We need a four-rotor spraying drone for contractors who treat other people's fields. They own the machines, fly them all season, and mend them at the roadside with hand tools, so a broken arm or leg must not mean a new aircraft. It's a mid-priced machine: the price matters, but so does a season without breakdowns. Plan on about 2,000 a year.

It has to carry 20 litres of water-based crop spray and lay it down into the crop, not let it drift. Customers stock the green ISO 110-015 flat-fan tips, so use those, at no more than 3 bar. On heavy jobs a full load should be out in 5 minutes, and one battery charge must always outlast one load. Between loads one person in gloves should have it ready again in about two minutes without tools. People will grab it by whatever sticks out, and it will land hard, so nothing heavy may jump loose.

Ready to fly it should stay within 3 m by 2.2 m, which is our landing mat. Packed for the road it has to go into a pickup bed space 1.4 m long, 1 m wide and 1 m high, again without tools. Without liquid but with its battery, keep it under 30 kg so that two people can lift it. It lives in spray, dust and mud and gets hosed down every evening. Nothing that is opened out for flight may be able to close in the air.

# The design

**What the brief comes down to**

The mass budget is 25.1 kg with battery. With 20 kg of liquid, take-off is 45 kg, or 442 N: 111 N per rotor in hover. For gusts and pull-outs I design each rotor for 260 N, 2.35 times hover. On a 738 mm arm that is 260 × 0.738 = 192 N·m at the hinge, before the arm's own weight comes off. The full tank weighs 21.6 kg; a 3 g upward jolt pulls about 640 N on it, which I take as 650.

**Layout**

1. **Rotors of 915 mm, centres 1,784 apart across and 967 along.** The discs cover 2,699 × 1,882 mm. At these centres, discs of 967 mm would begin to overlap in plan; at 915 there are 52 mm between tip circles fore and aft.

2. **The tank drops into a ring frame from above; the battery sits behind it.** Slung underneath, it would go in at ankle height between the skids, with its filler beneath the body. From above, its neck stands clear for filling, and its handle lifts it out. The full tank's centre of mass is estimated at 24 mm ahead of the rotors' centre, so balance moves little as it empties. The price is that a full tank's feet would have to be lifted over the beams, whose tops are 622 mm above the ground: 21.6 kg on a handle 1.2 m up. So the tank must be filled in place, and lifted out only empty.

3. **Arms fold flat along the body and cross.** The front arms lie at 603 mm and the rear at 663, which leaves 20 mm between 40 mm tubes. At one height, each tube would have to pass the other's 60 mm lock collar: at least 50 mm between their axes in plan, against 10 now. The rear arm folds first, with its nozzle fork swung up.

4. **A frame of two moulded modules and two box beams.** A single ring moulding would need a far larger tool, and one crack would scrap it. Here a module, beam or leg can be replaced alone. The beams are 25 × 50 × 2 mm in 6063-T6. A front rotor at peak gives 260 N × 472 mm = 123 N·m at mid-beam; over about 3,100 mm³ at the latch hole that is 40 MPa.

**Keeping the arms open**

5. **The pin takes the lift; the collar only stops folding.** A hardened 10 mm pin runs in two lined bronze bushes, centred 29 mm apart. The couple is 192 / 0.029 = 6.6 kN, or 55 MPa on 10 × 12 mm of bush.

6. **A screwed collar, not a snap catch.** It runs on a 45 × 6 mm square thread, which tolerates grit, and wedges over a tapered cradle on a 5° cone, so wear is taken up. An O-ring resists shaking back. Three turns free the arm while the collar stays on its thread.

7. **Carbon tube, 40 × 37 mm.** Where it leaves the thread sleeve, 260 N × 659 mm / 1,683 mm³ = 102 MPa.

8. **Die-cast sockets clamped metal to metal.** Each socket's four M5 screws pass through steel sleeves in the nylon wall to an 8 mm aluminium backing plate, so preload does not depend on nylon creep. A box girder in front and a flanged bulkhead behind carry the moments across the body.

**Lift**

9. **Direct drive.** Hover needs 4.2 N·m at 2,900 rpm; the motor is rated 4.8. Peak needs 9.7 N·m at 4,350 rpm; it gives 11. At 100 rpm/V the full pack's 58.8 V allows 5,880 rpm unloaded. Peak torque takes 9.7 / 0.0955 = 102 A from a 150 A controller. The lower 6001 bearing takes the 260 N thrust, against a static rating of about 2.4 kN; the upper one floats on a wave washer.

10. **Folding blades held at both ends of their pivots.** A 0.12 kg blade centred 185 mm out pulls 4.6 kN at 4,350 rpm. A plate ties the two 14 mm posts at the top, so neither stands as a free cantilever.

**Spray and power**

11. **Eight nozzles under the rotors.** Seven tips at 0.6 L/min would reach 4 L/min; eight give symmetry and 4.8. Each pair hangs on a fork 114 mm inboard of its rotor, in the downwash. The pump needs 24 W of hydraulic power at 3 bar and has a 100 W drive.

12. **One 14-cell, 22 Ah plug-in pack.** Full-load hover takes 115 A: 22 × 60 / 115 = 11.5 min, or 9.2 min at 80% discharge. The slowest full-width setting, 2.8 L/min at 1 bar, takes 7.1 min. Guides carry the pack; its socket contacts float.

13. **Two quarter-turn latches hold the tank.** Each takes 325 N at 3 g through a tongue in a pocket of the tank's side.

**Making it at 2,000 a year**

- *Modules, battery guides, leg fittings, stem clamps, forks, collars, blades:* injection-moulded PA6-GF30. Module walls are 4 mm with at least 1° of draft, and sidewall holes are drilled in jigs to save slides. Blades come in two hands, 8,000 of each; eye and neck are cored against sinks.
- *Covers:* moulded ASA, 2.5 mm, on foam tape squeezed from 2 to 1.3 mm.
- *Tank:* blow-moulded HDPE, nominally 3 mm, parted through neck and handle; outlet and feet are welded on.
- *Arm sockets and controller cases:* die-cast A380, then drilled and tapped.
- *Root lugs and pod clamps:* cut from aluminium extrusions, so little is left to machine.
- *Beams, legs, skids, braces, stems:* sawn and jig-drilled section. A bent leg is a length of 22 mm tube.
- *Motor bases, bells, shafts, thread sleeves:* turned. *Propeller hubs:* milled. *Flat plates:* laser-cut.
- *Bought:* carbon tubes, motor stators and magnet rings, speed controllers, bearings, pump, meter, nozzles, fittings, battery and avionics.

**Leads and hoses**

Two 10 AWG leads, a signal lead and an 8 mm hose run inside each arm as a loose twist, with length to give when it folds. Front power leads and rear hoses pass through the beams. The pump, meter and manifold hang under the front floor, so their joints leak outside the body.

**Assembly and service**

1. Press the sleeves into the modules; fit sockets and clips, then the battery guides.
2. Slide the modules on the beams and bolt through the leg sockets; add legs and skids.
3. Fit pump, meter, avionics and distribution board.
4. Bond and dowel each lug to its tube, bond on the sleeve, pin the arm and run on the collar. Slide the fork's clamp on the tube before the pod closes its end.
5. Build the motors and pods, thread the leads and clamp the pods; two locating screws set each rotor upright.
6. Fit forks, hoses and propellers, then covers, tank, latches and battery.

To change an arm, lift out battery and tank, take off the covers, release its plugs, signal lead and hose, back off its collar, then remove clip and pin.

**Check against the brief**

- 20 L: estimated 21.7 L inside; to be tested by filling.
- Out in 5 minutes: at 2.5 bar, clear of the pump's cut-out, the nozzles are rated for 4.8 × √(2.5 / 3) = 4.4 L/min, and 20 / 4.4 = 4.5 min; pump and hoses to be tested.
- One charge always outlasts one load: to be tested. With eight nozzles open the sum works, 9.2 against 7.1 min; with four shut, a load takes about 14 min at 1 bar, which a charge does not cover. So the flight controller refuses to spray below 2.8 L/min, at the cost of half-width work, which reaches only 2.4 at 3 bar. Even at 27.7 kg empty, and hovering at full weight throughout, a charge lasts 9.2 × (45 / 47.7)^1.5 = 8.4 min against 7.1; whether the rest covers turns and the way back is to be tested.
- Drift: to be tested in the field.
- Mat, 3 × 2.2 m: met, 2.70 × 1.88 m.
- Packed, 1.4 × 1 × 1 m: met, about 1.21 × 0.85 × 0.87 m, with every blade folded back toward its arm's hinge, up to 20° outward of the arm. Only friction keeps the blades there; a drive on rough tracks must show that it does, or a strap has to be added.
- Under 30 kg: 25.1 kg budgeted. A piece-by-piece estimate gives 27.7 kg; to be weighed.
- No tools for turnaround or packing: met. The suction hose must be uncoupled by hand before the tank lifts; two minutes for one person in gloves, filled in place, is to be tested.
- Nothing heavy jumps loose: the tank latches are sized for 3 g; tank and battery latches to be tested. At 3 g the 7 kg battery pulls 7 × 3 × 9.81 = 206 N on a single sprung latch with a 3 mm hook, and bends it outward; whether the hook still holds must be worked out before release.
- Nothing opened out closes in flight: not met. The arms' collars and the nozzle forks' friction are to be tested under vibration; rotation pulls the blades straight. Friction can slip, so a spring-loaded plunger, drawn by a gloved hand, must lock each fork down. Its seat has to be worked out: the pin must catch the stem clear of its pivot, and a folding rear arm's stem clamp passes only 15 mm above the front arm's tube.
- At most 3 bar: to be tested. The pump can reach 6 bar, and with tips shut or clogged the metered flow cannot hold it down. So it is bought with its own pressure cut-out set to 2.8 bar, 0.2 below the limit and 0.3 above the 2.5 that the work needs.
- Roadside repair: arms and legs are pinned, bolted or clamped to the frame, so hand tools should do; to be tested.
- Spray, dust, mud and hosing: to be tested.
- Grabbing and hard landings: strength not shown; the loads on arms, forks and legs have to be worked out, then proved in drop tests.
- A season without breakdowns: not shown; fatigue of hinges, tubes and blades, and wear of the bushes, have to be worked out and endurance-tested.
- Price: not costed.

Weak spots: the front girder's root fillet may see a local peak near 155 MPa, against about 110 for damp nylon. The root must be thickened until the worked-out peak clears that with a margin, which adds weight, and the first frame must be load-tested. Blade flutter is estimated at about 5,100 rpm, above the 4,350 working peak but below unloaded speed, so the speed controllers are capped at 4,350. And four rotors cannot keep it level if one stops. The flight controller then cuts the other three, and it holds every flight inside a set fence; the crew must keep people a fall's distance, to be worked out, outside it.

**A girder that may crack keeps it grounded**

The girder's thicker root and the forks' plungers are not yet in the model that follows. Both hold up its release, as does the open sum on the battery latch; the girder comes first, as the front module's mould waits for it.

design.py (build123d, millimetres) builds the pieces and their assembly, and ends with product, the parts list, where each made piece names the folder of its shop programs. Its other words: bodies: what moves as one, the first standing still; joins: how the copies of a body hold; joints: a tree, each at 0 in the pose drawn; after: joints that move first; holds_by: the pair that keeps a setting, or hand, or load; stops: copies that meet at the end of a range; cables: drawn only; order: each copy with the way it comes from, and how far; show: about six seconds of the product at work; comes_out: pulls right out; limbs: a latch, tab or flap that bends as part of its piece; carries: the load of its use; yearly: how many are made in a year; spec: the ratings, loads, sizes and flows of such a product; drives: what moves each axis; tools: tool points with their payload; balances: it walks, flies, swims or balances; tolerances: datums, sizes and fits that matter, by piece. Part 1 of 4:

FILE: design.py
"""Four-rotor crop sprayer, 20 L: ring frame, cross-folding arms, plug-in tank and battery."""

import functools
import math

from build123d import *


DRAFT = 1.0
SIDES = (1, -1)

# Arms. An arm's frame lies on the tube's axis abreast of the hinge pin, X outward, Z up.
MOTOR_X, MOTOR_Y = 892, 483.5
FRONT_SWEEP, REAR_SWEEP = -20, 22
FRONT_Z, REAR_Z = 603, 663
ARM_REACH = 738
HINGE_OFFSET = 22
TUBE_D, TUBE_BORE = 40, 37
TUBE_FROM, TUBE_TO = 14, ARM_REACH + 35
PIN_D, PIN_PLAY, PIN_HEAD_D, PIN_HEAD_H, PIN_TAIL, PIN_FLOAT = 10, 0.03, 14, 2.5, 3, 0.5
PIN_GROOVE_D, PIN_GROOVE_W, PIN_CLIP_D, PIN_CLIP_T = 9, 1.2, 18.5, 1.1  # DIN 6799
EYE_R, EYE_HALF, BUSH_D, BUSH_L, BUSH_FLANGE_D = 10, 19.5, 12, 12, 18
SPIGOT_L, SPIGOT_D, LUG_BORE, LUG_CHAMFER = 55, 36.8, 28, 1
DOWEL_X, DOWEL_D, DOWEL_L = 58, 3, 5  # two dowels clock the tube on the lug, under the thread sleeve

# Arm socket. Pin and cheeks carry the rotor's lift, 177 N m at peak; the cradle leaves the tube free above and below.
# Against folding, the collar runs on a threaded sleeve on the tube and wedges over the tapered cradle before its mouth can seat.
# The wedge takes up 0.7 on the diameter, and an O-ring on the sleeve keeps the collar from shaking back.
SOCKET_BACK, SOCKET_FACE, SOCKET_WALL = -42, 15, 4
SOCKET_OUT, SOCKET_IN, SOCKET_HALF = (-50, -30), (32, 30.5), (30, 29)  # at the back, at the face
SLOT_W, SLOT_SHIFT, SLOT_BACK, SHUT_OFF = 41.2, 0.5, -15.5, 3  # the die's halves meet flat on the trough's floor, and at this angle beside the cheeks
CRADLE_D, CRADLE_L, CRADLE_TAPER, CRADLE_LIP = 51, 20, 5, 8
THREAD_D, THREAD_ROOT, THREAD_PITCH, THREAD_GROOVE, THREAD_PLAY = 45, 42.5, 6, 3.15, 0.3  # a stub square thread, which bears grit
THREAD_FROM, THREAD_L, THREAD_LAND, THREAD_RELIEF, THREAD_BORE = SOCKET_FACE + CRADLE_L + 2, 42, 8, 5, TUBE_D + 0.1
THREAD_CHAMFER = 1.5  # both threads start on a cone that runs out below the root
ORING_AT, ORING_CORD, ORING_ROOT, ORING_GROOVE, ORING_BORE = 4.5, 2.5, 42, 3.15, 46
SOCKET_BOLTS = [(y, s * 24.5) for y in (-34, 26.5) for s in SIDES]
WING_SCREWS = [(-20, -24), (-22, 4)]
LEAD_HOLE, KEY_HOLE = 25, 10
BACKING_T, BACKING_HALF, BACKING_TOE, BACKING_CORNER, BACKING_WINDOW = 8, 29.5, 52, 2, 40
BACKING_IN, BACKING_OUT, BACKING_TOE_OUT = 31, -40.5, -39.8  # the outer edge follows the rear rib's draft
COLLAR_L, COLLAR_D, COLLAR_GRIP, COLLAR_NOSE_D, COLLAR_RIB_D, COLLAR_RIBS = 59, 57, 36, 51, 60, 18
COLLAR_GAP, COLLAR_BITE, COLLAR_THROAT, COLLAR_FREE, COLLAR_TURNS = 4, 0.01, 31, 3, 5.25  # turns until the arm is free, and until the collar is off

# Body
FLOOR_Z, BODY_WALL, COVER_WALL = 568, 4, 2.5
BODY_FILLET, COVER_FILLET, ROOT_FILLET = 1.5, 1.25, 1  # inside corners, and the roots of ribs and posts
FRONT_BACK, NOSE_Y, NOSE_LEAN = -103, -328, 15
FRONT_RIM_Z, RIM_KNEE_Y, RIM_SLOPE = 654, -196, 24
NOTCH_HALF, NOTCH_Z, NOTCH_BACK, ARCH_R, ARCH_Z, ARCH_BACK = 50, 598, -266, 36, 614, -316
FIN_XS, FIN_T, FIN_TOP = range(60, 121, 10), 3, 628
REAR_HALF, REAR_FRONT, REAR_RIM_Z, TAIL_LEAN = 160, 80, 699, 5
BAY_HALF, BAY_BACK, NOTCH_WIDE = 112, 200, 106
BULKHEAD_Y, RIB_YS, BULKHEAD_RIB, WEB_DRAFT = 225, (217, 231.5), 2.2, 0.51  # the rib runs from the bay's wall nearly square on to the socket's
RIB_CORE_D, RIB_CORE_L, RIB_CORES = 2.4, 8, [(s * x, y) for x, y in ((117, 219), (149, 229)) for s in SIDES]  # cored from below where rib, wall and floor meet
HAT_Y, HAT_W = NOTCH_BACK, 20
RIM_FLANGE_T, SEAL_W, SEAL_T, SEAL_GAP = 3, 4, 2, 1.3  # foam tape under both covers
DRAIN_D, FRONT_DRAINS, REAR_DRAINS = 4, [(s * x, y) for x, y in ((80, -286), (110, -240)) for s in SIDES], [(0, 300), (134, 205), (-134, 205)]
SPRUE_Y, SPRUE_HOLE = -215, 5.5  # the front module's sprue is drilled out, and leaves a drain
BEAM_W, BEAM_H, BEAM_WALL, BEAM_X, BEAM_L = 25, 50, 2, 139.5, 324
BEAM_TOP = FLOOR_Z + BODY_WALL + BEAM_H
CHEEK_T, CHEEK_H, CHEEK_GAP, CHEEK_FROM, CHEEK_KNEE, CHEEK_RAMP = 2.1, 32, 2.2, -176.5, 159, 45  # beside each beam in the front module
KEEL_T, KEEL_H, KEEL_XS, KEEL_RAMPS = 2.7, 8, (142, 160), (70, 40)  # under each beam's front end; inner and outer ramp from upright
SILL_T, SILL_H, SILL_GAP = 2.8, 11, 3.2  # across each beam's rear end
POST_D, POST_WALL, POST_HEAD, PILOT_D = 9, 2.5, 9, 2.3  # posts for 2.9 thread-forming screws
WELL_D, TOWER_D, TOWER_HEAD, BOSS_D = 7.5, 12, 3, 6.5  # the covers are screwed from below, up hollow towers
CANOPY_POSTS = [(s * x, y, z) for x, y, z in ((116, HAT_Y, 720), (48, -121, 673)) for s in SIDES]
TRAY_Z, TRAY_T, TRAY_W, TRAY_FROM, TRAY_TO = 656, 2, 150, -290, -165
TRAY_POSTS = [(s * 64, y, TRAY_Z) for y in (-228, -176) for s in SIDES]
TAIL_POSTS = [(s * 30, 297, 726) for s in SIDES]
BOARD_W, BOARD_L, BOARD_T, BOARD_Y, BOARD_Z = 108, 56, 2, 260, 634
BOARD_HOLES = [(s * 48, t * 16) for s in SIDES for t in SIDES]
PLUG_AT, PLUG_PITCH, PLUG_D, PLUG_H = [(s * 31, y) for y in (-13, 13) for s in SIDES], 12.5, 12, 36
FEED_HOLE, PLUG_HOLE = 7.5, 7
FEED_PITCH, AUX_AT = 24, [(s * 11, 22) for s in SIDES]
FEED_D, LEAD_D, FEED_WAY_D, FEED_Z = 10, 5.5, 14, 683  # silicone leads of 4 and 10 AWG
INLET_Y, INLET_H, INLET_HALF, INLET_EAR, INLET_FLOAT = 213, 26, 36, 46, 1.2  # battery socket
PRONG_W, PRONG_T, PRONG_L = 14, 3, 22  # the battery's power blades
BATTERY_W, BATTERY_L, BATTERY_H, BATTERY_Y, BATTERY_HEAD, BATTERY_HEAD_HALF = 173, 106, 254, 144, 15, 104
GUIDE_TIP, GUIDE_W, GUIDE_L, GUIDE_WALL, GUIDE_LEAD, GUIDE_PLAY, GUIDE_BOLTS = 80, 30, 110, 3, 6, 0.25, (-25, -95)
LATCH_Y, LATCH_W, LATCH_T, LATCH_HOOK, LATCH_ROOT, LATCH_TOP, LATCH_BOLTS, LATCH_SWING = 110, 20, 3, 3, 660, 724, (649, 635), 4
CLIP_REACH, CLIP_RISE, CLIP_W, CLIP_T, CLIP_RING, CLIP_JAW, CLIP_SCREWS = 68, 28, 16, 4, 7, 122, (-8, -22)  # to meet an arm folded parallel to the beam
FRONT_CLIP_Y, REAR_CLIP_Y = -132, 110

# Canopy: corners of its facets on the +x side
NOSE, BROW, CHEEK, HEEL = (0, -364, 734), (121, -332, 720), (174, -196, 660), (172, -102, 660)
RIDGE, TEMPLE = (0, -192, 790), (98, -180, 774)
# Rear cover
RAIL_Z, HUMP_Z, HUMP_FRONT = 722, 747, 231
WING = [(150, 118), (235, 183), (212, 242), (140, 242)]

# Landing gear. A leg's frame lies on the skid's axis, Z up the leg, X outward.
SKID_X, SKID_Y, SKID_L, SLEEVE_D, SLEEVE_BORE, SLEEVE_L = 286.5, -12, 700, 48, 21, 200
SKID_Z = SLEEVE_D / 2
LEG_D, BRACE_D, GEAR_WALL, FITTING_D = 22, 20, 1.5, 29
LEG_SPLAY, LEG_PITCH, BRACE_Z = 14, 254, 200
TEE_HALF, TEE_NECK, TEE_BOLT, BOSS_HALF = 20, 52, 38, 16
EAR_RUN, EAR_REACH, EAR_HALF = 44, 19, 4.5
LEG_SOCKET_L, LEG_SOCKET_BOLT, LEG_FLANGE_T, LEG_BOLT_X, LEG_BOLT_Y = 56, 38, 4, 145, 24
LEG_SLIT_W, LEG_SLIT_L = 1.5, 46
PLUG_HEAD, PLUG_HEAD_D, FRAME_WASHER_T = 4, 46, 1.2
LIMITER_D, LIMITER_SINK, DOUBLER_W, DOUBLER_L, DOUBLER_T = 8, 9, 20, 62, 4
LEG_YS = [SKID_Y - LEG_PITCH / 2, SKID_Y + LEG_PITCH / 2]
LEG_RUN = (FLOOR_Z - SKID_Z) / math.cos(math.radians(LEG_SPLAY))
LEG_TOP_X = SKID_X - LEG_RUN * math.sin(math.radians(LEG_SPLAY))
LEG_FROM = LEG_D / 2 + 1
BRACE_RUN = (BRACE_Z - SKID_Z) / math.cos(math.radians(LEG_SPLAY))
BRACE_SPAN = SKID_X - BRACE_RUN * math.sin(math.radians(LEG_SPLAY))
BRACE_GAP, SHELL_GAP = 16, 0.3

# Tank
TANK_WALL, TANK_HALF, TANK_FRONT, SUMP_BACK, TANK_BACK, TANK_BOTTOM = 3, 121.5, -97.5, 70, 76, 302
SHOULDER_HALF, SHOULDER_Z, CROWN_HALF, CROWN_Z = 169, 674, 92, 797
GROOVE_HALF, GROOVE_DEPTH, TANK_BLEND, SUMP_R, PANEL_DEPTH = 34, 8, 4, 22, 3
HANDLE_W, HANDLE_T, HANDLE_YS, HANDLE_Z = 28, 22, (-45, 76), 856
NECK_D, NECK_TILT, NECK_TOP, NECK_L = 108, 12, (0, -129, 846), 56
NECK_PITCH, NECK_TURNS, NECK_START, NECK_RIB, NECK_GROOVE = 6, 2, -20, 1.8, 2.5
CAP_D, CAP_H, CAP_WALL, CAP_SKIRT, CAP_RIM, CAP_RIBS, CAP_LUG = 122, 30, 3, 4.2, 3, 12, 66
STRAINER_T, GASKET_T, GASKET_SQUEEZE = 1, 2, 0.4
FOOT_D, FOOT_H, FEET = 44, 38, [(s * 80, y) for y in (-53, 26) for s in SIDES]
OUTLET_Y, OUTLET_DROP = -12, 20
GLIDE_D, GLIDE_H, GLIDE_STEM, GLIDE_YS, FRONT_GLIDE, REAR_GLIDE = 16, 4, 5, (-60, 36), (42, 638), (125, 685)  # buttons that centre the tank in its bay
PUMP_AT, PUMP_DROP, PUMP_PORT, PUMP_BOLTS = (92, -148), 28, 11, [(s * 20, t * 21) for s in SIDES for t in SIDES]
METER_AT, METER_BOLTS = (16, PUMP_AT[1] + PUMP_PORT), [(-14, 0), (14, 0)]
MANIFOLD_AT, MANIFOLD_BOLTS, MANIFOLD_PORTS = (-77, PUMP_AT[1] - PUMP_PORT), [(-28, 0), (28, 0)], (27, -27, 9, -9)
RISER_Y, RISER_HOLE = -202, 12  # where the hoses rise through the floor
PUMP_LEAD, METER_LEAD = (PUMP_AT[0], PUMP_AT[1] - 33), (METER_AT[0], METER_AT[1] - 9)

# Tank latches. One turns under the middle of each beam; its frame lies where the pivot leaves the beam, X outward, Z up.
# Its tongue stands over the ledge of a pocket in the tank's side, and a peg on its springy lever snaps into the beam.
TANK_LATCH_X, TANK_LATCH_TURN, TANK_LATCH_BORE, TONGUE_R, TONGUE_W = 143, 90, 8.3, 35, 40
LEVER_L, LEVER_W, LEVER_T, LEVER_TAPER, LEVER_DIP = 75, 18, 2.8, 5, 3
PEG_D, PEG_H, PEG_RAMP, PEG_HOLE = 4, 2, 40, 5
THUMB_W, THUMB_REACH, STOP_T, STOP_H, STOP_MARGIN = 18, 25, 2.5, 4, 2
RIVET_NUT_D, RIVET_NUT_L, RIVET_HEAD_D, RIVET_HEAD_T, RIVET_THREAD = 7, 16, 10, 1, (4, 14)
LATCH_SPRING_GAP = 0.7  # a wave washer keeps the latch against the beam, and open when it is left so
POCKET_W, POCKET_H, POCKET_DEPTH, POCKET_FLARE, POCKET_MOUTH_R, LEDGE_DRAFT, LEDGE_GAP = 44, 18, 18, 30, 6, 2, 1
TANK_LATCH_T = RIVET_HEAD_T + BODY_WALL - LATCH_SPRING_GAP
BEAM_INBOARD, BEAM_OUTBOARD = BEAM_X - BEAM_W / 2 - TANK_LATCH_X, BEAM_X + BEAM_W / 2 - TANK_LATCH_X
LEVER_ROOT = BEAM_INBOARD + TONGUE_W

# Pod. Its frame lies where the rotor's axis crosses the tube's.
CLAMP_FROM, CLAMP_TO, CLAMP_D, CLAMP_TOP, CLAMP_FLANGE, CLAMP_DROP = -58, 42, 47, 26, 4, 39
CLAMP_SLIT, CLAMP_LUG, CLAMP_SCREW_Z, CLAMP_SCREWS = 2, 6, -31, (-44, -8, 28)
CLAMP_SLOTS, CLAMP_SLOT_W, CLAMP_SLOT_L = (-36, 6), 4, 18
LOCATOR_X = 22  # a screw on each side enters the tube and sets the rotor upright
CASE_FROM, CASE_W, CASE_H, CASE_WALL, CASE_FLOOR, HUMP_L, HUMP_RISE = -90, 64, 18, 3, 2, 32, 11
CASE_SCREWS = [(x, s * 27.5) for x in (-48, 30) for s in SIDES]
LEAD_WAY, LEAD_WAY_D, PHASE_WAY, PHASE_WAY_D = 23, 22, -40, 17
CASE_Z = CLAMP_TOP + CASE_FLOOR
MOTOR_Z = CASE_Z + CASE_H
LENS_L, LENS_D, LENS_SPIGOT, LENS_BORE, LENS_RIBS = 22, 44, 6, 36.6, 6

# Motor: heights from the face that it stands on
BASE_D, BASE_H, BASE_BOLT, STATOR_BORE, BASE_TOP = 58, 8, 17, 40, 30
BEARING_D, SHAFT_D, BEARING_W, BEARING_ZS, BASE_WAIST = 28, 12, 8, (6, 22), 24  # 6001 with C3 clearance
BEARING_GRIP, BEARING_SLIDE, WAVE_GAP = 0.005, 0.01, 1.5  # the lower seat is K7; the upper one is H7, and its ring floats on a wave washer
STATOR_D, STATOR_H, STATOR_SLOTS = 96, 20, 36
RING_D, RING_BORE, RING_Z, RING_H = 102, 96.8, 7, 22
BELL_D, BELL_SKIRT, BELL_ROOF, BELL_TOP, BELL_PAD_D = 105, 23, 32, 40, 50
VENTS, VENT_R, VENT_W, VENT_ARC = 12, 45.5, 4, 16
SHAFT_SEAT_D, SHAFT_HEAD_D, SHAFT_HEAD_H, JOURNAL_GRIP = 15, 18, 2.5, 0.005  # the journal is k5

# Propeller: heights from the top of the bell
ROTOR_D, PIVOT_R, PIVOT_D, PIVOT_PLAY, PIVOT_THREAD, PIVOT_TAP = 915, 32, 14, 0.3, 6, 15
POST_FILLET, POST_PILOT, POST_PLAY, POST_POSITION, BLOCK_RELIEF = 1, 2, 0.06, 0.03, 0.3
HUB_W, HUB_D, HUB_T, HUB_BLOCK, HUB_SCREWS = 26, 48, 7, 14.5, [(s * 9, t * 17) for s in SIDES for t in SIDES]
ROOT_D, ROOT_T, ROOT_NECK, SHIM_T, TOP_PLATE_T = 34, 15, (16, 72), 1, 5
CUSHION_D, CUSHION_T, CUSHION_GAP = 22, 2, 1.6  # a squeezed rubber washer sets each blade's friction
HUB_H = HUB_T + CUSHION_GAP + ROOT_T + 2 * SHIM_T
BLADE_L = ROTOR_D / 2 - PIVOT_R
BLADE_EDGE = 0.9
# along the blade, leading edge, trailing edge, thickness, blade angle, rise
BLADE_ROWS = [(4, 16, -16, 14, 0, 0), (16, 16, -16, 14, 0, 0), (30, 16, -17, 12.5, 2, 0), (48, 18, -24, 9.2, 11, 1), (72, 22, -37, 6.6, 18, 2),
              (100, 25, -48, 6.3, 19, 3), (140, 25, -46, 6.1, 16, 3), (200, 23, -39, 6, 12, 3), (270, 20, -31, 5.8, 9, 3),
              (340, 17, -23, 4.8, 7.5, 3), (395, 14, -17, 3.2, 6.5, 3), (416, 11, -13, 2.3, 6, 3), (BLADE_L, 4, -7, 1.6, 6, 3)]
# The root is cored: a ring groove in each face of the eye, and four rows of slots under the neck (across, from, to)
EYE_GROOVE_R, EYE_GROOVE_W, EYE_WEB, CORE_W, CORE_SKIN = 13, 1.8, 4.6, 3, 3.8
NECK_SLOTS = [(11, 12, 34), (11.5, 36, 82), (3.8, 16, 44), (4.2, 46, 76), (-3.4, 16, 34), (-3, 36, 60), (-10.6, 12, 50)]
PROP_ANGLES = (39, -37, -53, 66)

# Nozzle forks. A fork's frame lies on its pivot, X along the arm, Z up.
STEM_X, STEM_OFFSET, STEM_Z, STEM_D, STEM_WALL, STEM_STUB, STEM_L = ARM_REACH - 114, 42, -10, 18, 2, 14, 188
STEM_HEAD_D, STEM_HEAD_WALL, STEM_HEAD_L = 22, 1.9, 62
KNUCKLE_W, KNUCKLE_D, KNUCKLE_REACH, KNUCKLE_TOP, KNUCKLE_LUG = 33, 48, 60, 8, 35
KNUCKLE_SLOT, KNUCKLE_WALL, KNUCKLE_SCREW_Z = STEM_HEAD_D + 0.02, 4, 29
FORK_HALF, FORK_DROP, FORK_W, FORK_H, FORK_WALL, FORK_SOCKET, FORK_YAW = 102, 22, 18, 14, 2.5, 26, (-15, 15, 0, 0)
FORK_PINCH = (16, 15)
NOZZLE_L, NOZZLE_CAP = 77, 24
HOSE_D, MAIN_HOSE_D, SIGNAL_D, AUX_D = 8, 12, 2.5, 3.5
LANES = {"plus": (-5.5, 0, LEAD_D), "minus": (5.5, 0, LEAD_D), "signal": (0, 6, SIGNAL_D), "hose": (0, -6.5, HOSE_D)}  # across, up and diameter at the hinge


def sin(degrees):
    return math.sin(math.radians(degrees))


def cos(degrees):
    return math.cos(math.radians(degrees))


def tan(degrees):
    return math.tan(math.radians(degrees))


def spot(frame, x, y, z):
    """A point of a frame, in the frame above it."""
    return (frame * Pos(x, y, z)).position


def way(frame, x, y, z):
    return spot(frame, x, y, z) - frame.position


def facing(at, along):
    """A place whose Z points along the given way."""
    return Location(Plane(origin=at, z_dir=along))


# Front right, front left, rear right, rear left. An arm of hand 1 folds toward its +Y and its rotor turns clockwise.
HANDS = (1, -1, -1, 1)
HEADINGS = (FRONT_SWEEP, 180 - FRONT_SWEEP, REAR_SWEEP, 180 - REAR_SWEEP)
MOTOR_PLACES = [(s * MOTOR_X, y, z) for y, z in ((-MOTOR_Y, FRONT_Z), (MOTOR_Y, REAR_Z)) for s in SIDES]
PODS = [Pos(at) * Rot(0, 0, heading) for at, heading in zip(MOTOR_PLACES, HEADINGS)]
ARMS = [pod * Pos(-ARM_REACH, 0, 0) for pod in PODS]
SEATS = [arm * Pos(SOCKET_BACK, 0, 0) * Rot(0, DRAFT, 0) for arm in ARMS]  # the drafted walls that carry the sockets
NECK = Pos(NECK_TOP) * Rot(NECK_TILT, 0, 0)


# ---------------------------------------------------------------- features

def rod(a, b, d, d_end=None):
    """A cylinder or cone from a to b."""
    a, b = Vector(a), Vector(b)
    plane = Plane(origin=a, z_dir=b - a)
    if d_end is None:
        return Solid.make_cylinder(d / 2, (b - a).length, plane)
    return Solid.make_cone(d / 2, d_end / 2, (b - a).length, plane)


def drafted(a, b, d, draft=DRAFT):
    """A boss or core pin of diameter d at a, which narrows toward b (widens, with a negative draft)."""
    return rod(a, b, d, d - 2 * tan(draft) * (Vector(b) - Vector(a)).length)


def block(x0, x1, y0, y1, z0, z1):
    return Solid.make_box(abs(x1 - x0), abs(y1 - y0), abs(z1 - z0), Plane((min(x0, x1), min(y0, y1), min(z0, z1))))


def rect(x0, x1, y0, y1):
    return [(x0, y0), (x1, y0), (x1, y1), (x0, y1)]


def both_sides(half):
    """An outline from its +x half, which runs from front to back."""
    return half + [(-x, y) for x, y in half[::-1] if x]


def inset(outline, by):
    """An anticlockwise outline with each edge moved inward."""
    points = [Vector(*p) for p in outline]
    normals = [Vector(a.Y - b.Y, b.X - a.X).normalized() for a, b in zip(points, points[1:] + points[:1])]
    corners = []
    for k, p in enumerate(points):
        m, n = normals[k - 1], normals[k]
        cross = m.X * n.Y - m.Y * n.X
        corners.append((p.X + (by[k - 1] * n.Y - by[k] * m.Y) / cross, p.Y + (by[k] * m.X - by[k - 1] * n.X) / cross))
    return corners


def walls(outline, z0, z1, lean, at=None, wall=0.0, plane=Plane.XY):
    """A drafted prism. The outline holds at height `at`; its sides lean outward going up, and stand `wall` further in."""
    leans = lean if isinstance(lean, list) else [lean] * len(outline)
    at = z0 if at is None else at
    rims = [[(x, y, z) for x, y in inset(outline, [wall / cos(a) - (z - at) * tan(a) for a in leans])] for z in (z0, z1)]
    return Solid.make_loft([Wire.make_polygon([plane.from_local_coords(p) for p in rim]) for rim in rims], ruled=True)


def facets(corners, inside, wall=0.0, mirrored=True):
    """A convex body round the point `inside`, bounded by planes through three corners each, moved in by `wall`."""
    body = Solid.make_box(900, 900, 900, Plane(Vector(inside) - Vector(450, 450, 450)))
    for three in corners:
        for s in SIDES if mirrored else (1,):
            a, b, c = (Vector(s * x, y, z) for x, y, z in three)
            out = (b - a).cross(c - a).normalized()
            out = out if out.dot(a - Vector(inside)) > 0 else -out
            if s > 0 or abs(out.X) > 1e-9:
                body = body.split(Plane(a - out * wall, z_dir=out), Keep.BOTTOM)
    return body


def creases(body, kind):
    """A body's inside (kind -1) or outside (kind 1) corners, where its faces turn by more than 15 degrees."""
    normals = {}
    for face in body.faces():
        for edge in face.edges():
            normals.setdefault(edge, []).append(face.normal_at(edge @ 0.5))
    return ShapeList(edge for edge, n in normals.items() if kind * n[0].cross(n[-1]).dot(edge % 0.5) > sin(15))


def blunted(core, radius, where):
    """What forms a hollow, rounded at those of its corners whose middle passes `where`."""
    return core.solid().fillet(radius, [edge for edge in creases(core, 1) if where(edge.center())])


def level(z):
    return (0, 0, z), (1, 0, z), (0, 1, z)


def turned(profile):
    """Revolves a profile of (radius, z) about Z."""
    with BuildSketch(Plane.XZ) as section:
        with BuildLine():
            Polyline(*profile, close=True)
        make_face()
    return Solid.revolve(section.sketch.face(), 360, Axis.Z)


def helix(section, pitch, z, turns):
    """A section of (radius, rise), wound up Z from height z, a turn at a time."""
    path = Edge.make_helix(pitch, pitch, section[0][0])
    turn = Solid.sweep(Face(Wire.make_polygon([(r, 0, h) for r, h in section])), path, is_frenet=True)
    return [turn.moved(Pos(0, 0, z + k * pitch)) for k in range(turns)]


def hole(at, along, d, depth, **more):
    """A drilled hole; `more` gives tap, tap_depth, ream or countersink."""
    return {"at": tuple(Vector(at)), "along": tuple(Vector(along).normalized()), "d": d, "depth": depth, **more}


def drill(holes):
    """Cuts the holes from the piece that is being built; a thread stands at its major diameter."""
    for h in holes:
        at, along, r = Vector(h["at"]), Vector(h["along"]), h.get("ream", h["d"]) / 2
        bit = turned([(0, -0.5), (r, -0.5), (r, h["depth"]), (0, h["depth"] + r / tan(59))])
        add(bit.moved(facing(at, along)), mode=Mode.SUBTRACT)
        if "tap" in h:
            add(rod(at - along * 0.5, at + along * h["tap_depth"], h["tap"]), mode=Mode.SUBTRACT)
        if "countersink" in h:
            add(rod(at - along * 0.5, at + along * h["countersink"] / 2, h["countersink"] + 1, 0), mode=Mode.SUBTRACT)


def cut(*solids):
    add(list(solids), mode=Mode.SUBTRACT)


def column(x, y, top, d, foot=FLOOR_Z + BODY_WALL):
    """A drafted post of diameter d at its top, filleted into the face that it stands on."""
    r = d / 2 + (top - foot) * tan(DRAFT)
    with BuildSketch(Plane.XZ) as section:
        with BuildLine():
            root = FilletPolyline((d / 2, top), (r, foot), (r + ROOT_FILLET + 0.1, foot), radius=ROOT_FILLET)
            Polyline(root @ 1, (r, foot - 2), (0, foot - 2), (0, top), root @ 0)
        make_face()
    return Solid.revolve(section.sketch.face(), 360, Axis.Z).moved(Pos(x, y))


def posts(places):
    """Hollow screw posts on a module's floor, cored from below."""
    for x, y, z in places:
        add(column(x, y, z, POST_D))
        cut(drafted((x, y, z - POST_HEAD - POST_WALL), (x, y, FLOOR_Z - 1), POST_D - 2 * POST_WALL + 1, -DRAFT),
            drafted((x, y, z + 1), (x, y, z - POST_HEAD), PILOT_D + 0.1, 0.5))


def tower_core(x, y, z):
    return drafted((x, y, z - TOWER_HEAD), (x, y, FLOOR_Z - 1), TOWER_D - 2 * POST_WALL, -DRAFT)


def towers(places):
    """Hollow posts that take a cover's screw from below."""
    for x, y, z in places:
        add(column(x, y, z, TOWER_D, TRAY_Z if y == HAT_Y else FLOOR_Z + BODY_WALL))
        cut(tower_core(x, y, z), rod((x, y, z + 1), (x, y, z - TOWER_HEAD - 1), 3.4))


def bosses(places, skin):
    """Screw bosses under a cover, cored up to its skin."""
    for x, y, z in places:
        add(drafted((x, y, z), (x, y, z + 30), BOSS_D, -DRAFT) & skin(COVER_WALL / 2))
        cut(drafted((x, y, z - 1), (x, y, z + 30), PILOT_D + 0.1, 0.5) & skin(COVER_WALL))


def wells(places, skin):
    """Screw wells that hang from a cover's skin."""
    for x, y, z in places:
        add(drafted((x, y, z), (x, y, z + 90), WELL_D + 4, -DRAFT) & skin)
        add(drafted((x, y, z), (x, y, z + 9), WELL_D + 4, -DRAFT))
        cut(drafted((x, y, z + COVER_WALL), (x, y, z + 90), WELL_D, -DRAFT), rod((x, y, z - 1), (x, y, z + 4), 3.4))


# ---------------------------------------------------------------- body

def on_seat(k, y):
    return tuple(spot(SEATS[k], 0, y * HANDS[k], 0))[:2]


FRONT_CORNER = SOCKET_IN[0] + 0.5
FRONT_OUTLINE = both_sides([(0, NOSE_Y), on_seat(0, -86), on_seat(0, FRONT_CORNER), (on_seat(0, FRONT_CORNER)[0], FRONT_BACK)])
FRONT_LEANS = [NOSE_LEAN, *[DRAFT] * 5, NOSE_LEAN]
FRONT_RIM = Plane((0, RIM_KNEE_Y, FRONT_RIM_Z), x_dir=(1, 0, 0), z_dir=(0, sin(RIM_SLOPE), cos(RIM_SLOPE)))
REAR_OUTLINE = both_sides([(REAR_HALF, REAR_FRONT), (REAR_HALF, 138), on_seat(2, 35), on_seat(2, -53), (66, 291), (56, 319), (0, 326)])
REAR_LEANS = [*[DRAFT] * 4, *[TAIL_LEAN] * 4, *[DRAFT] * 5]
BAY = rect(-BAY_HALF, BAY_HALF, 0, BULKHEAD_Y)
REAR_TOP = REAR_RIM_Z - SEAL_GAP
LEG_BOLTS = [(s * LEG_BOLT_X, y + t * LEG_BOLT_Y) for y in LEG_YS for s in SIDES for t in SIDES]

# The clips stand on the drafted side walls; the front pair holds the rear arms, the rear pair the front arms.
FRONT_FLANK = FRONT_OUTLINE[2][0] + (REAR_Z - CLIP_RISE - FRONT_Z) * tan(DRAFT)
REAR_FLANK = REAR_HALF + (FRONT_Z + CLIP_RISE - REAR_Z) * tan(DRAFT)
CLIPS = [Pos(s * x, y, z) * Rot(0, 0, 90 - 90 * s) * Rot(0, DRAFT, 0) * Pos(0, 0, CLIP_REACH * tan(DRAFT)) * Rot(flip, 0, 0)
         for x, y, z, flip in ((FRONT_FLANK, FRONT_CLIP_Y, REAR_Z - CLIP_RISE, 0), (REAR_FLANK, REAR_CLIP_Y, FRONT_Z + CLIP_RISE, 180)) for s in SIDES]

# The bay's side walls carry the battery's guides and, on the right, its latch.
BAY_WALLS = [Pos(s * BAY_HALF, BATTERY_Y, REAR_RIM_Z) * Rot(0, 0, 90 - 90 * s) for s in SIDES]
BAY_BOLTS = [wall * Rot(0, -DRAFT, 0) * Pos(0, 0, z) * Rot(0, -90, 0) for wall in BAY_WALLS for z in GUIDE_BOLTS]
BAY_BOLTS += [BAY_WALLS[0] * Rot(0, -DRAFT, 0) * Pos(0, LATCH_Y - BATTERY_Y, z - REAR_RIM_Z) * Rot(0, -90, 0) for z in LATCH_BOLTS]
# four on the beams, two on the front module, two on the rear module
GLIDES = [facing((s * (BEAM_X - BEAM_W / 2), SKID_Y + s * (y - SKID_Y), BEAM_TOP - BEAM_H / 2), (-s, 0, 0)) for s in SIDES for y in GLIDE_YS]
GLIDES += [facing((s * x, y + t * (z - at) * tan(DRAFT), z), (0, t * cos(DRAFT), -sin(DRAFT)))
           for (x, z), y, at, t in ((FRONT_GLIDE, FRONT_BACK, FRONT_Z, 1), (REAR_GLIDE, REAR_FRONT, REAR_Z, -1)) for s in SIDES]
FEED_WAYS = [facing((s * FEED_PITCH / 2, BULKHEAD_Y + (REAR_RIM_Z - FEED_Z) * tan(DRAFT), FEED_Z), (0, -cos(DRAFT), -sin(DRAFT))) for s in SIDES]
PRONGS = [rect(x - PRONG_W / 2, x + PRONG_W / 2, INLET_Y - PRONG_T / 2, INLET_Y + PRONG_T / 2) for x in (FEED_PITCH / 2, -FEED_PITCH / 2)]
RISERS = [(MANIFOLD_AT[0] + x, RISER_Y) for x in MANIFOLD_PORTS]


def through_wall(places, d):
    """Holes that go into a wall against the Z of each place."""
    return [hole(place.position, way(place, 0, 0, -1), d, BODY_WALL + 1) for place in places]


def wall_holes(arms):
    """Limiter and lead holes behind two sockets, and the holes of two clips."""
    holes = []
    for k in arms:
        inward = way(SEATS[k], -1, 0, 0)
        holes += [hole(spot(SEATS[k], 0, y * HANDS[k], z), inward, LIMITER_D, BODY_WALL + 1, countersink=LIMITER_SINK) for y, z in SOCKET_BOLTS]
        holes += [hole(SEATS[k].position, inward, LEAD_HOLE, 6)]
        holes += [hole(spot(CLIPS[k], 0, 0, z), way(CLIPS[k], -1, 0, 0), 4.5, 6) for z in CLIP_SCREWS]
    return holes


def key_holes():
    """Holes in the bay's wall through which a driver reaches the rear sockets' screws. A guide covers the front ones, bungs stop the rear ones"""
    holes = []
    for y, z in SOCKET_BOLTS:
        for k in (2, 3):
            head, outward = spot(SEATS[k], 0, y * HANDS[k], z), way(SEATS[k], 1, 0, 0)
            wall = BAY_HALF + (REAR_RIM_Z - head.Z) * tan(DRAFT) - BODY_WALL / 2
            holes.append(hole(head - outward * ((abs(head.X) - wall) / abs(outward.X)), outward, KEY_HOLE, 9))
    return holes


FRONT_HOLES = wall_holes((0, 1)) + through_wall(GLIDES[4:6], GLIDE_STEM) + [hole((0, SPRUE_Y, FLOOR_Z + BODY_WALL), (0, 0, -1), SPRUE_HOLE, BODY_WALL + KEEL_H + 1)]
REAR_HOLES = wall_holes((2, 3)) + key_holes() + through_wall(GLIDES[6:], GLIDE_STEM) + through_wall(BAY_BOLTS, 4.5) + through_wall(FEED_WAYS, FEED_WAY_D)


def floor_holes(holes):
    cut(*[drafted((x, y, FLOOR_Z + BODY_WALL + 0.5), (x, y, FLOOR_Z - 1), d, -0.6) for x, y, d in holes])


def hat(wall=0.0):
    """A box girder from socket to socket, cored from below, which takes the front arms' moments across the body"""
    return walls(rect(-200, 200, HAT_Y - HAT_W / 2, HAT_Y + HAT_W / 2), FLOOR_Z + (-1 if wall else 1), TRAY_Z - wall, -DRAFT, TRAY_Z, wall)


def under_rim(body, z0, z1):
    """The slab between two heights under a body's downward faces."""
    slabs = [Solid.extrude(face.moved(Pos(0, 0, z0)), (0, 0, z1 - z0)) for face in body.faces() if face.normal_at().Z < -0.8]
    return slabs[0].fuse(*slabs[1:])


def beam_windows(y0, y1):
    return [block(s * (BEAM_X - BEAM_W / 2 - 0.2), s * (BEAM_X + BEAM_W / 2 + 0.2), y0, y1, FLOOR_Z + BODY_WALL, BEAM_TOP + 0.4) for s in SIDES]


@functools.cache
def above_front_rim():
    return block(-400, 400, -600, 200, FRONT_RIM_Z, 1000).split(FRONT_RIM, Keep.TOP)


@functools.cache
def front_skin(wall=0.0):
    """The front module's outer body, running on past its rim: a prow with a notch and a blind arch."""
    with BuildPart() as body:
        add(walls(FRONT_OUTLINE, FLOOR_Z + wall, 740, FRONT_LEANS, FRONT_Z, wall))
        cut(walls(rect(-NOTCH_HALF, NOTCH_HALF, -400, NOTCH_BACK), FLOOR_Z - 5, NOTCH_Z + wall, -8, NOTCH_Z, -wall))
        with BuildSketch(Plane.XZ.offset(-ARCH_BACK - 10)) as arch:
            with Locations((0, ARCH_Z)):
                Circle(ARCH_R + wall)
            Polygon((-ARCH_R - wall - 1.5, FLOOR_Z), (ARCH_R + wall + 1.5, FLOOR_Z), (ARCH_R + wall, ARCH_Z), (-ARCH_R - wall, ARCH_Z), align=None)
        recess = extrude(arch.sketch, 60, dir=(0, -1, 0), mode=Mode.PRIVATE)
        cut(recess.split(Plane((0, ARCH_BACK + 1.1 * wall, NOTCH_Z), z_dir=(0, cos(8), sin(8))), Keep.BOTTOM))
    return body.part


def hat_core():
    core = hat(BODY_WALL) & walls(FRONT_OUTLINE, FLOOR_Z - 2, TRAY_Z, [0, *[-WEB_DRAFT] * 5, 0], FLOOR_Z, BODY_WALL - 1.4)
    return blunted(core, BODY_FILLET, lambda at: at.Z > FLOOR_Z)


def floor_ribs(outline, height):
    """A drafted rib on a module's floor, sized at its top, and its twin on the other side."""
    top = FLOOR_Z + BODY_WALL + height
    rib = walls(outline, FLOOR_Z + 1, top, -WEB_DRAFT, top)
    return rib, rib.mirror(Plane.YZ)


def beam_cheeks():
    """A rib runs beside each beam, turns out and rises into the side wall: it carries the floor on which the beam's end bears"""
    x, y, flank = BEAM_X + BEAM_W / 2 + CHEEK_GAP, CHEEK_FROM, FRONT_OUTLINE[2][0]
    ribs = floor_ribs([(x, y), (flank, y), (flank, y + CHEEK_T), (x + CHEEK_T, y + CHEEK_T), (x + CHEEK_T, FRONT_BACK), (x, FRONT_BACK)], BEAM_H)
    above = walls(rect(-CHEEK_KNEE, CHEEK_KNEE, NOSE_Y, 0), FLOOR_Z + BODY_WALL + CHEEK_H, FRONT_RIM_Z, [0, CHEEK_RAMP] * 2)
    return [rib.cut(above) for rib in ribs]


def beam_keels():
    """Under the floor, ahead of each leg socket, a rib takes the load of the beam's end across to the cheek"""
    inner, outer = KEEL_RAMPS
    keel = walls(rect(*KEEL_XS, CHEEK_FROM, CHEEK_FROM + KEEL_T), FLOOR_Z - KEEL_H, FLOOR_Z + 1, [DRAFT, outer, DRAFT, inner])
    return keel, keel.mirror(Plane.YZ)


def front_room():
    """The hollow on both sides of the girder, with round corners."""
    return blunted(front_skin(BODY_WALL).cut(hat(), *beam_cheeks()), BODY_FILLET, lambda at: at.Z < NOSE[2])


def make_front_module(drilled=True):
    with BuildPart() as part:
        add(front_skin())
        fillet(creases(part.part, -1), BODY_FILLET)
        add(beam_keels())
        fillet(creases(part.part, -1), ROOT_FILLET)
        slope = (FRONT_OUTLINE[1][1] - NOSE_Y) / FRONT_OUTLINE[1][0]
        for x in FIN_XS:
            for s in SIDES:
                edge = NOSE_Y + slope * x - (FIN_TOP - FRONT_Z) * tan(NOSE_LEAN)
                add(walls(rect(s * x - FIN_T / 2, s * x + FIN_T / 2, edge, edge + 22), FLOOR_Z, FIN_TOP + 8, [4, 0.5, 0.5, 0.5], FIN_TOP - 20))
        cut(above_front_rim().moved(Pos(0, 0, -SEAL_GAP)))
        add(under_rim(canopy_skin() & above_front_rim(), -SEAL_GAP - RIM_FLANGE_T, -SEAL_GAP))
        cut(front_room())
        posts(TRAY_POSTS)
        towers(CANOPY_POSTS)
        cut(hat_core(), *beam_windows(FRONT_BACK - 8, FRONT_BACK + 5))
        floor_holes([(x, y, LIMITER_D + 0.1) for x, y in LEG_BOLTS[:4]] + [(x, y, RISER_HOLE) for x, y in (*RISERS, PUMP_LEAD)] + [(*METER_LEAD, 6)])
        for (x0, y0), bolts, d in ((PUMP_AT, PUMP_BOLTS, 4.5), (METER_AT, METER_BOLTS, 3.4), (MANIFOLD_AT, MANIFOLD_BOLTS, 3.4), ((0, 0), FRONT_DRAINS, DRAIN_D)):
            floor_holes([(x0 + x, y0 + y, d) for x, y in bolts])
        if drilled:
            drill(FRONT_HOLES)
    return part.part


@functools.cache
def rear_skin(wall=0.0):
    """The rear module's outer body, running on past its rim: a horseshoe round the battery bay."""
    with BuildPart() as body:
        add(walls(REAR_OUTLINE, FLOOR_Z + wall, REAR_RIM_Z + 5, REAR_LEANS, REAR_Z, wall))
        cut(walls(BAY, FLOOR_Z - 5, REAR_RIM_Z + 10, -DRAFT, REAR_RIM_Z, -wall))
    return body.part


def prong_funnels():
    """They lead the battery's blades through the bulkhead's flange"""
    return [walls(prong, REAR_TOP - BODY_WALL, REAR_TOP, 25, wall=-INLET_FLOAT) for prong in PRONGS]


def beam_sills():
    """A rib runs across each beam's end from wall to wall, and carries the floor on which that end bears"""
    y = SKID_Y + BEAM_L / 2 + SILL_GAP
    return floor_ribs(rect(BAY_HALF, REAR_OUTLINE[2][0], y, y + SILL_T), SILL_H)


def make_rear_module(drilled=True):
    """The bay's back wall, flanged along its top and ribbed on to both sockets, takes the rear arms' moments across the body."""
    with BuildPart() as part:
        add(rear_skin())
        add(walls(rect(-BAY_HALF - 2, BAY_HALF + 2, BAY_BACK, BULKHEAD_Y + 2), REAR_TOP - BODY_WALL, REAR_TOP, DRAFT, REAR_TOP))
        cut(rear_skin(BODY_WALL).cut(*beam_sills()), block(-300, 300, 0, 400, REAR_TOP, 800))
        fillet(creases(part.part, -1), BODY_FILLET)
        face = list(zip((BAY_HALF + 2, REAR_HALF), RIB_YS))
        plan = face + [(x, y + BULKHEAD_RIB) for x, y in face[::-1]]
        rib = walls(plan, FLOOR_Z + 1, REAR_TOP, -WEB_DRAFT, REAR_TOP) & rear_skin(BODY_WALL / 2)
        add([rib, rib.mirror(Plane.YZ)])
        fillet(creases(part.part, -1), ROOT_FILLET)
        cut(*[drafted((x, y, FLOOR_Z), (x, y, FLOOR_Z + RIB_CORE_L), RIB_CORE_D) for x, y in RIB_CORES])
        towers(TAIL_POSTS)
        posts([(x, BOARD_Y + y, BOARD_Z) for x, y in BOARD_HOLES])
        cut(*beam_windows(REAR_FRONT - 5, REAR_FRONT + 8), *prong_funnels())
        cut(*[drafted((s * INLET_EAR, INLET_Y, REAR_TOP), (s * INLET_EAR, INLET_Y, REAR_TOP - BODY_WALL), 3.4, -0.6) for s in SIDES])
        floor_holes([(x, y, LIMITER_D + 0.1) for x, y in LEG_BOLTS[4:]] + [(x, y, DRAIN_D) for x, y in REAR_DRAINS])
        if drilled:
            drill(REAR_HOLES)
    return part.part


@functools.cache
def canopy_skin(wall=0.0):
    def skirt(a, b):
        foot = Vector(a) + Vector(b[1] - a[1], a[0] - b[0], 0).normalized() * 0.4 - Vector(0, 0, 10)
        return a, b, tuple(foot)

    across = (-HEEL[0], *HEEL[1:])
    return facets([level(FRONT_RIM_Z - 10 - wall), (NOSE, RIDGE, TEMPLE), (BROW, CHEEK, TEMPLE), (CHEEK, HEEL, TEMPLE), (HEEL, across, TEMPLE),
                   skirt(NOSE, BROW), skirt(BROW, CHEEK), skirt(CHEEK, HEEL), skirt(HEEL, across)], (0, -220, 700), wall)


def make_canopy():
    with BuildPart() as part:
        add(canopy_skin() & above_front_rim())
        cut(canopy_skin(COVER_WALL + COVER_FILLET).offset_3d([], COVER_FILLET, kind=Kind.ARC))
        bosses(CANOPY_POSTS, canopy_skin)
    return part.part


def socket_top(x):
    return SOCKET_HALF[0] + (SOCKET_HALF[1] - SOCKET_HALF[0]) * (x - SOCKET_BACK) / (SOCKET_FACE - SOCKET_BACK)


WING_WELLS = [tuple(spot(ARMS[k], x, y * HANDS[k], socket_top(x - 5))) for k in (2, 3) for x, y in WING_SCREWS]
COVER_OPENINGS = [rect(-BAY_HALF, BAY_HALF, 0, BAY_BACK), rect(-NOTCH_WIDE / 2, NOTCH_WIDE / 2, 150, BULKHEAD_Y)]
COVER_LOW, COVER_EAVE, SEAL_RIB = REAR_RIM_Z - 3, REAR_RIM_Z + 5, (-0.2, 1.8)
COVER_RAILS = both_sides([(REAR_HALF + 1, REAR_FRONT - 1), (REAR_HALF + 1, 236.5), (50, 304.5)]), RAIL_Z, [-45, -45, -45, -45, -45, -2]
COVER_HUMP = both_sides([(70, HUMP_FRONT - 8), (70, 292), (59, 323), (8, 329)]), HUMP_Z, [-18, -22, -38, -38, -38, -22, -18, -2]

def cover_lump(outline, top, leans, wall):
    """The sloping roof and the skirt of the rails, or of the tail hump."""
    return walls(outline, COVER_LOW, top - wall, leans, COVER_EAVE, wall), walls(outline, COVER_LOW, HUMP_Z + 1, -3, REAR_RIM_Z, wall)


def cover_openings(wall):
    return [walls(opening, COVER_LOW - 1, HUMP_Z + 1, 4, REAR_RIM_Z, -wall) for opening in COVER_OPENINGS]


def cover_wing(s, wall):
    crest, (root, tip, toe, _) = (s * 146, 214, RAIL_Z - 3), [(s * x, y, COVER_EAVE) for x, y in WING]
    roof = facets([(root, tip, crest), (tip, toe, crest), (toe, (0, toe[1], COVER_EAVE), crest)], (s * 180, 200, COVER_LOW), wall, mirrored=False)
    return walls([(s * x, y) for x, y in WING[::s]], COVER_LOW, RAIL_Z - 1, -3, REAR_RIM_Z, wall) & roof


@functools.cache
def cover_skin(wall=0.0):
    """The rear cover's outer body, running on below its rim: chamfered rails, two wings and the tail hump."""
    roofs, skirts = zip(cover_lump(*COVER_RAILS, wall), cover_lump(*COVER_HUMP, wall))
    with BuildPart() as body:
        add(roofs)
        if not wall:
            fillet(creases(body.part, -1), COVER_FILLET)
        add(skirts[0].fuse(skirts[1]), mode=Mode.INTERSECT)
        cut(*[blunted(opening, COVER_FILLET + wall, lambda at: COVER_LOW < at.Z < HUMP_Z) for opening in cover_openings(wall)])
        add([cover_wing(s, wall) for s in SIDES])
    return body.part


def cover_room():
    """The rear cover's hollow, with round corners. Under each wing it leaves a rib, which follows the module's rim down to the seal"""
    def rim(lean, wall):
        return walls(REAR_OUTLINE, COVER_LOW - 1, HUMP_Z, lean, REAR_RIM_Z, wall)

    between_ribs = walls(both_sides([on_seat(2, 200), on_seat(2, -200)]), COVER_LOW - 1, HUMP_Z, -0.6, REAR_RIM_Z, SEAL_RIB[1])
    with BuildPart() as room:
        for lump in (COVER_RAILS, COVER_HUMP):
            roof, skirt = cover_lump(*lump, COVER_WALL)
            core = (roof & skirt & between_ribs).cut(*cover_openings(COVER_WALL))
            add(blunted(core, COVER_FILLET, lambda at: at.Z > COVER_LOW + 1))
        for s in SIDES:
            wing = cover_wing(s, COVER_WALL + COVER_FILLET)
            pockets = wing.cut(rim(0.6, SEAL_RIB[0] - COVER_FILLET)), wing & rim(-0.6, SEAL_RIB[1] + COVER_FILLET)
            add([pocket.solid().offset_3d([], COVER_FILLET, kind=Kind.ARC) for pocket in pockets])
    return room.part


def make_rear_cover():
    with BuildPart() as part:
        add(cover_skin())
        cut(cover_room(), block(-300, 300, 0, 400, 600, REAR_RIM_Z))
        bosses(TAIL_POSTS, cover_skin)
        wells(WING_WELLS, cover_skin(COVER_WALL / 2))
        roots = [(edge, edge.center() - Vector(at)) for edge in creases(part.part, -1) for at in (*TAIL_POSTS, *WING_WELLS)]
        fillet([edge for edge, off in roots if PILOT_D < math.hypot(off.X, off.Y) < WELL_D and off.Z > 2 * COVER_WALL], ROOT_FILLET)
    return part.part


def make_canopy_seal():
    """Foam tape on the front module's rim, at its free thickness"""
    with BuildPart() as part:
        for wall, mode in ((0, Mode.ADD), (SEAL_W, Mode.SUBTRACT)):
            add(under_rim(canopy_skin(wall) & above_front_rim(), -SEAL_GAP, SEAL_T - SEAL_GAP), mode=mode)
    return part.part


def make_cover_seal():
    """Foam tape on the rear module's rim, at its free thickness"""
    def inside(wall):
        body = walls(REAR_OUTLINE, REAR_TOP, REAR_TOP + SEAL_T, REAR_LEANS, REAR_Z, wall)
        return body.cut(*[walls(opening, REAR_TOP, REAR_TOP + SEAL_T, 0, wall=-wall) for opening in COVER_OPENINGS])

    with BuildPart() as part:
        add(inside(0))
        cut(inside(SEAL_W))
    return part.part


GUIDE_SEAT = Plane((0, 0, 0), x_dir=(0, -1, 0), z_dir=(-cos(DRAFT), 0, -sin(DRAFT)))  # on the drafted wall of the bay
GUIDE_REACH = BAY_HALF - GUIDE_TIP


def guide_body(wall=0.0):
    """A plumb rail with a pointed top, which reaches from the bay's wall along -X."""
    half, top = GUIDE_W / 2, (GUIDE_TIP - BATTERY_HEAD_HALF) * tan(0.6)
    outline = both_sides([(half, -GUIDE_L), (half, -2 * GUIDE_LEAD), (half - GUIDE_LEAD, top)])
    rail = walls(outline, -GUIDE_REACH - wall, 5, -0.6 if wall else 0.6, -GUIDE_REACH, wall, Plane.YZ)
    return rail.split(GUIDE_SEAT.offset(BODY_WALL if wall else 0), Keep.TOP)


def make_battery_guide():
    """Runs in a channel of the pack, and carries its head on z = 0"""
    with BuildPart() as part:
        add(guide_body())
        split(bisect_by=Plane((GUIDE_LEAD - GUIDE_REACH, 0, 0), z_dir=(2, 0, -1)), keep=Keep.TOP)
        cut(guide_body(GUIDE_WALL).cut(walls(rect(-GUIDE_W, GUIDE_W, -GUIDE_L / 2 - 1.2, -GUIDE_L / 2 + 1.2), -GUIDE_REACH - 5, 5, 0.6, -GUIDE_REACH, plane=Plane.YZ)))
        fillet(creases(part.part, -1), COVER_FILLET)
        cut(*[drafted(GUIDE_SEAT.from_local_coords((0, z, BODY_WALL + 1)), GUIDE_SEAT.from_local_coords((0, z, 0)) + (1, 0, 0), 4.5, -2) for z in GUIDE_BOLTS])
    return part.part


LATCH_X, LATCH_CATCH = BATTERY_HEAD_HALF + 0.4, REAR_RIM_Z + BATTERY_HEAD + 0.3
LATCH_HOLES = [hole(spot(bolt, 0, 0, BODY_WALL), way(bolt, 0, 0, -1), 4.5, BODY_WALL + 2) for bolt in BAY_BOLTS[4:]]


def make_battery_latch(drilled=True):
    """A leaf that snaps over the pack's head; a thumb frees it with 17 N"""
    def on_wall(z, off=0):
        return BAY_HALF + (REAR_RIM_Z - z) * tan(DRAFT) - off / cos(DRAFT), z

    foot, back, tip = LATCH_BOLTS[1] - 7, LATCH_X + LATCH_T, BATTERY_HEAD_HALF - LATCH_HOOK
    side = [on_wall(foot), on_wall(LATCH_ROOT - 2), (back + 1, LATCH_ROOT - 1), (back, LATCH_ROOT + 1), (back, LATCH_TOP), (back - 2, LATCH_TOP), (tip, LATCH_CATCH + 1), (tip, LATCH_CATCH),
            (LATCH_X, LATCH_CATCH), (LATCH_X, LATCH_ROOT - 2), on_wall(LATCH_ROOT - 6, BODY_WALL), on_wall(foot, BODY_WALL)]
    with BuildPart() as part:
        add([walls(side, 0, s * LATCH_W / 2, -s * 0.6, plane=Plane.XZ.offset(-LATCH_Y)) for s in SIDES])
        if drilled:
            drill(LATCH_HOLES)
    return part.part


# The bolts pass through the upper wall and bear on the lower one
BEAM_HOLES = [hole((LEG_BOLT_X - BEAM_X, y - SKID_Y, s * BEAM_H / 2), (0, 0, -s), d, BEAM_WALL + 1) for x, y in LEG_BOLTS if x > 0 for s, d in ((1, 9), (-1, 5.5))]
BEAM_HOLES += [hole((-BEAM_W / 2, y - SKID_Y, 0), (1, 0, 0), GLIDE_STEM, BEAM_WALL + 1) for y in GLIDE_YS]
BEAM_HOLES += [hole((TANK_LATCH_X - BEAM_X, y, -BEAM_H / 2), (0, 0, 1), d, BEAM_WALL + 1) for y, d in ((0, RIVET_NUT_D), (LEVER_L, PEG_HOLE))]
DOUBLER_HOLES = [hole((LEG_BOLT_X - BEAM_X, s * LEG_BOLT_Y, DOUBLER_T), (0, 0, -1), 5.5, DOUBLER_T + 2) for s in SIDES]


def make_side_beam():
    with BuildPart() as part:
        with BuildSketch(Plane.XZ):
            Rectangle(BEAM_W, BEAM_H)
            Rectangle(BEAM_W - 2 * BEAM_WALL, BEAM_H - 2 * BEAM_WALL, mode=Mode.SUBTRACT)
        extrude(amount=BEAM_L / 2, both=True)
        drill(BEAM_HOLES)
    return part.part


def make_beam_doubler():
    """Lies in the beam, and spreads two frame bolts over its lower wall"""
    with BuildPart() as part:
        Box(DOUBLER_W, DOUBLER_L, DOUBLER_T, align=(Align.CENTER, Align.CENTER, Align.MIN))
        drill(DOUBLER_HOLES)
    return part.part


CLIP_HOLES = [hole((CLIP_T, 0, z), (-1, 0, 0), 4.5, CLIP_T + 2) for z in CLIP_SCREWS]


def make_arm_clip(drilled=True):
    """A springy C of Shore 74 D on two struts, which holds the folded arm up to about 70 N; its back lies on x = 0."""
    half, r, ease = CLIP_W / 2, TUBE_D / 2, CLIP_W / 2 * tan(0.6)
    centre = Pos(CLIP_REACH, 0, CLIP_RISE)

    def on_ring(angle, radius):
        return CLIP_REACH - radius * cos(angle), CLIP_RISE + radius * sin(angle)

    (ux, uz), (lx, lz) = on_ring(4, r + 2), on_ring(-56, r + 2)
    webs = [rect(0, CLIP_T, CLIP_SCREWS[1] - 7, 16), [(2, 11), (ux, uz - 2), (ux, uz + 2), (2, 15)], [(2, -1), (lx + 3, lz - 2), (lx - 2, lz + 2), (2, 3)]]
    with BuildPart() as part:
        with BuildSketch() as jaw:
            Polygon((-r, 0), (-r - ease, half), (-r - CLIP_RING + ease, half), (-r - CLIP_RING, 0), (-r - CLIP_RING + ease, -half), (-r - ease, -half), align=None)
        add(revolve(jaw.sketch, Axis.Y, 2 * CLIP_JAW, mode=Mode.PRIVATE).moved(centre * Rot(0, -CLIP_JAW, 0)))
        for s in SIDES:
            for web in webs:
                add(walls(web, 0, s * half, -s * 0.6, plane=Plane.XZ))
            for t in SIDES:  # lead-in lips
                x, z = on_ring(t * CLIP_JAW, r + CLIP_RING / 2 + 0.1)
                lip = [(x - 2, z - t * 2), (x + 8, z + t * 1), (x + 7, z + t * 5), (x - 1, z + t * 2.6)][::t]
                add(walls(lip, 0, s * half, -s * 0.6, plane=Plane.XZ))
        if drilled:
            drill(CLIP_HOLES)
    return part.part


def make_avionics_tray():
    with BuildPart() as part:
        with BuildSketch():
            with Locations((0, (TRAY_FROM + TRAY_TO) / 2)):
                RectangleRounded(TRAY_W, TRAY_TO - TRAY_FROM, 8)
            with Locations(*[(x, y) for x, y, _ in TRAY_POSTS]):
                Circle(1.7, mode=Mode.SUBTRACT)
        extrude(amount=TRAY_T)
    return part.part


def make_distribution_board():
    with BuildPart() as part:
        with BuildSketch():
            RectangleRounded(BOARD_W, BOARD_L, 4)
            with Locations(*BOARD_HOLES):
                Circle(1.6, mode=Mode.SUBTRACT)
            with GridLocations(FEED_PITCH, 0, 2, 1):
                Circle(FEED_HOLE / 2, mode=Mode.SUBTRACT)
            with Locations(*PLUG_AT), GridLocations(0, PLUG_PITCH, 1, 2):
                Circle(PLUG_HOLE / 2, mode=Mode.SUBTRACT)
        extrude(amount=BOARD_T)
    return part.part


# ---------------------------------------------------------------- landing gear

def tube(d, wall, z0, z1, holes=()):
    with BuildPart() as part:
        with BuildSketch(Plane.XY.offset(z0)):
            Circle(d / 2)
            Circle(d / 2 - wall, mode=Mode.SUBTRACT)
        extrude(amount=z1 - z0)
        drill(holes)
    return part.part


def cross_hole(z, d, across=(1, 0, 0)):
    """An M4 clearance hole through a tube of diameter d."""
    return hole(Vector(across) * (d / 2) + Vector(0, 0, z), -Vector(across), 4.5, d + 2)


BRACE_WAY = Vector(-cos(LEG_SPLAY), 0, sin(LEG_SPLAY))
BRACE_UP = Vector(sin(LEG_SPLAY), 0, cos(LEG_SPLAY))
EARS = [BRACE_WAY * EAR_RUN + BRACE_UP * s * EAR_REACH for s in SIDES]
SKID_HALF, BRACE_HALF = SKID_L / 2 - PLUG_HEAD, BRACE_SPAN - BRACE_GAP
LEG_HOLES = [cross_hole(TEE_BOLT, LEG_D), cross_hole(BRACE_RUN, LEG_D, (0, 1, 0)), cross_hole(LEG_RUN - LEG_SOCKET_BOLT, LEG_D)]
SKID_HOLES = [cross_hole(s * LEG_PITCH / 2, LEG_D) for s in SIDES]
BRACE_HOLES = [cross_hole(s * (BRACE_SPAN - TEE_BOLT), BRACE_D, (0, 1, 0)) for s in SIDES]


def make_leg():
    """Its top is mitred, and bears on the body's floor."""
    with BuildPart() as part:
        add(tube(LEG_D, GEAR_WALL, LEG_FROM, LEG_RUN + LEG_D, LEG_HOLES))
        split(bisect_by=Plane((0, 0, LEG_RUN), z_dir=BRACE_UP), keep=Keep.BOTTOM)
    return part.part


def make_skid():
    return tube(LEG_D, GEAR_WALL, -SKID_HALF, SKID_HALF, SKID_HOLES)


def make_brace():
    return tube(BRACE_D, GEAR_WALL, -BRACE_HALF, BRACE_HALF, BRACE_HOLES)
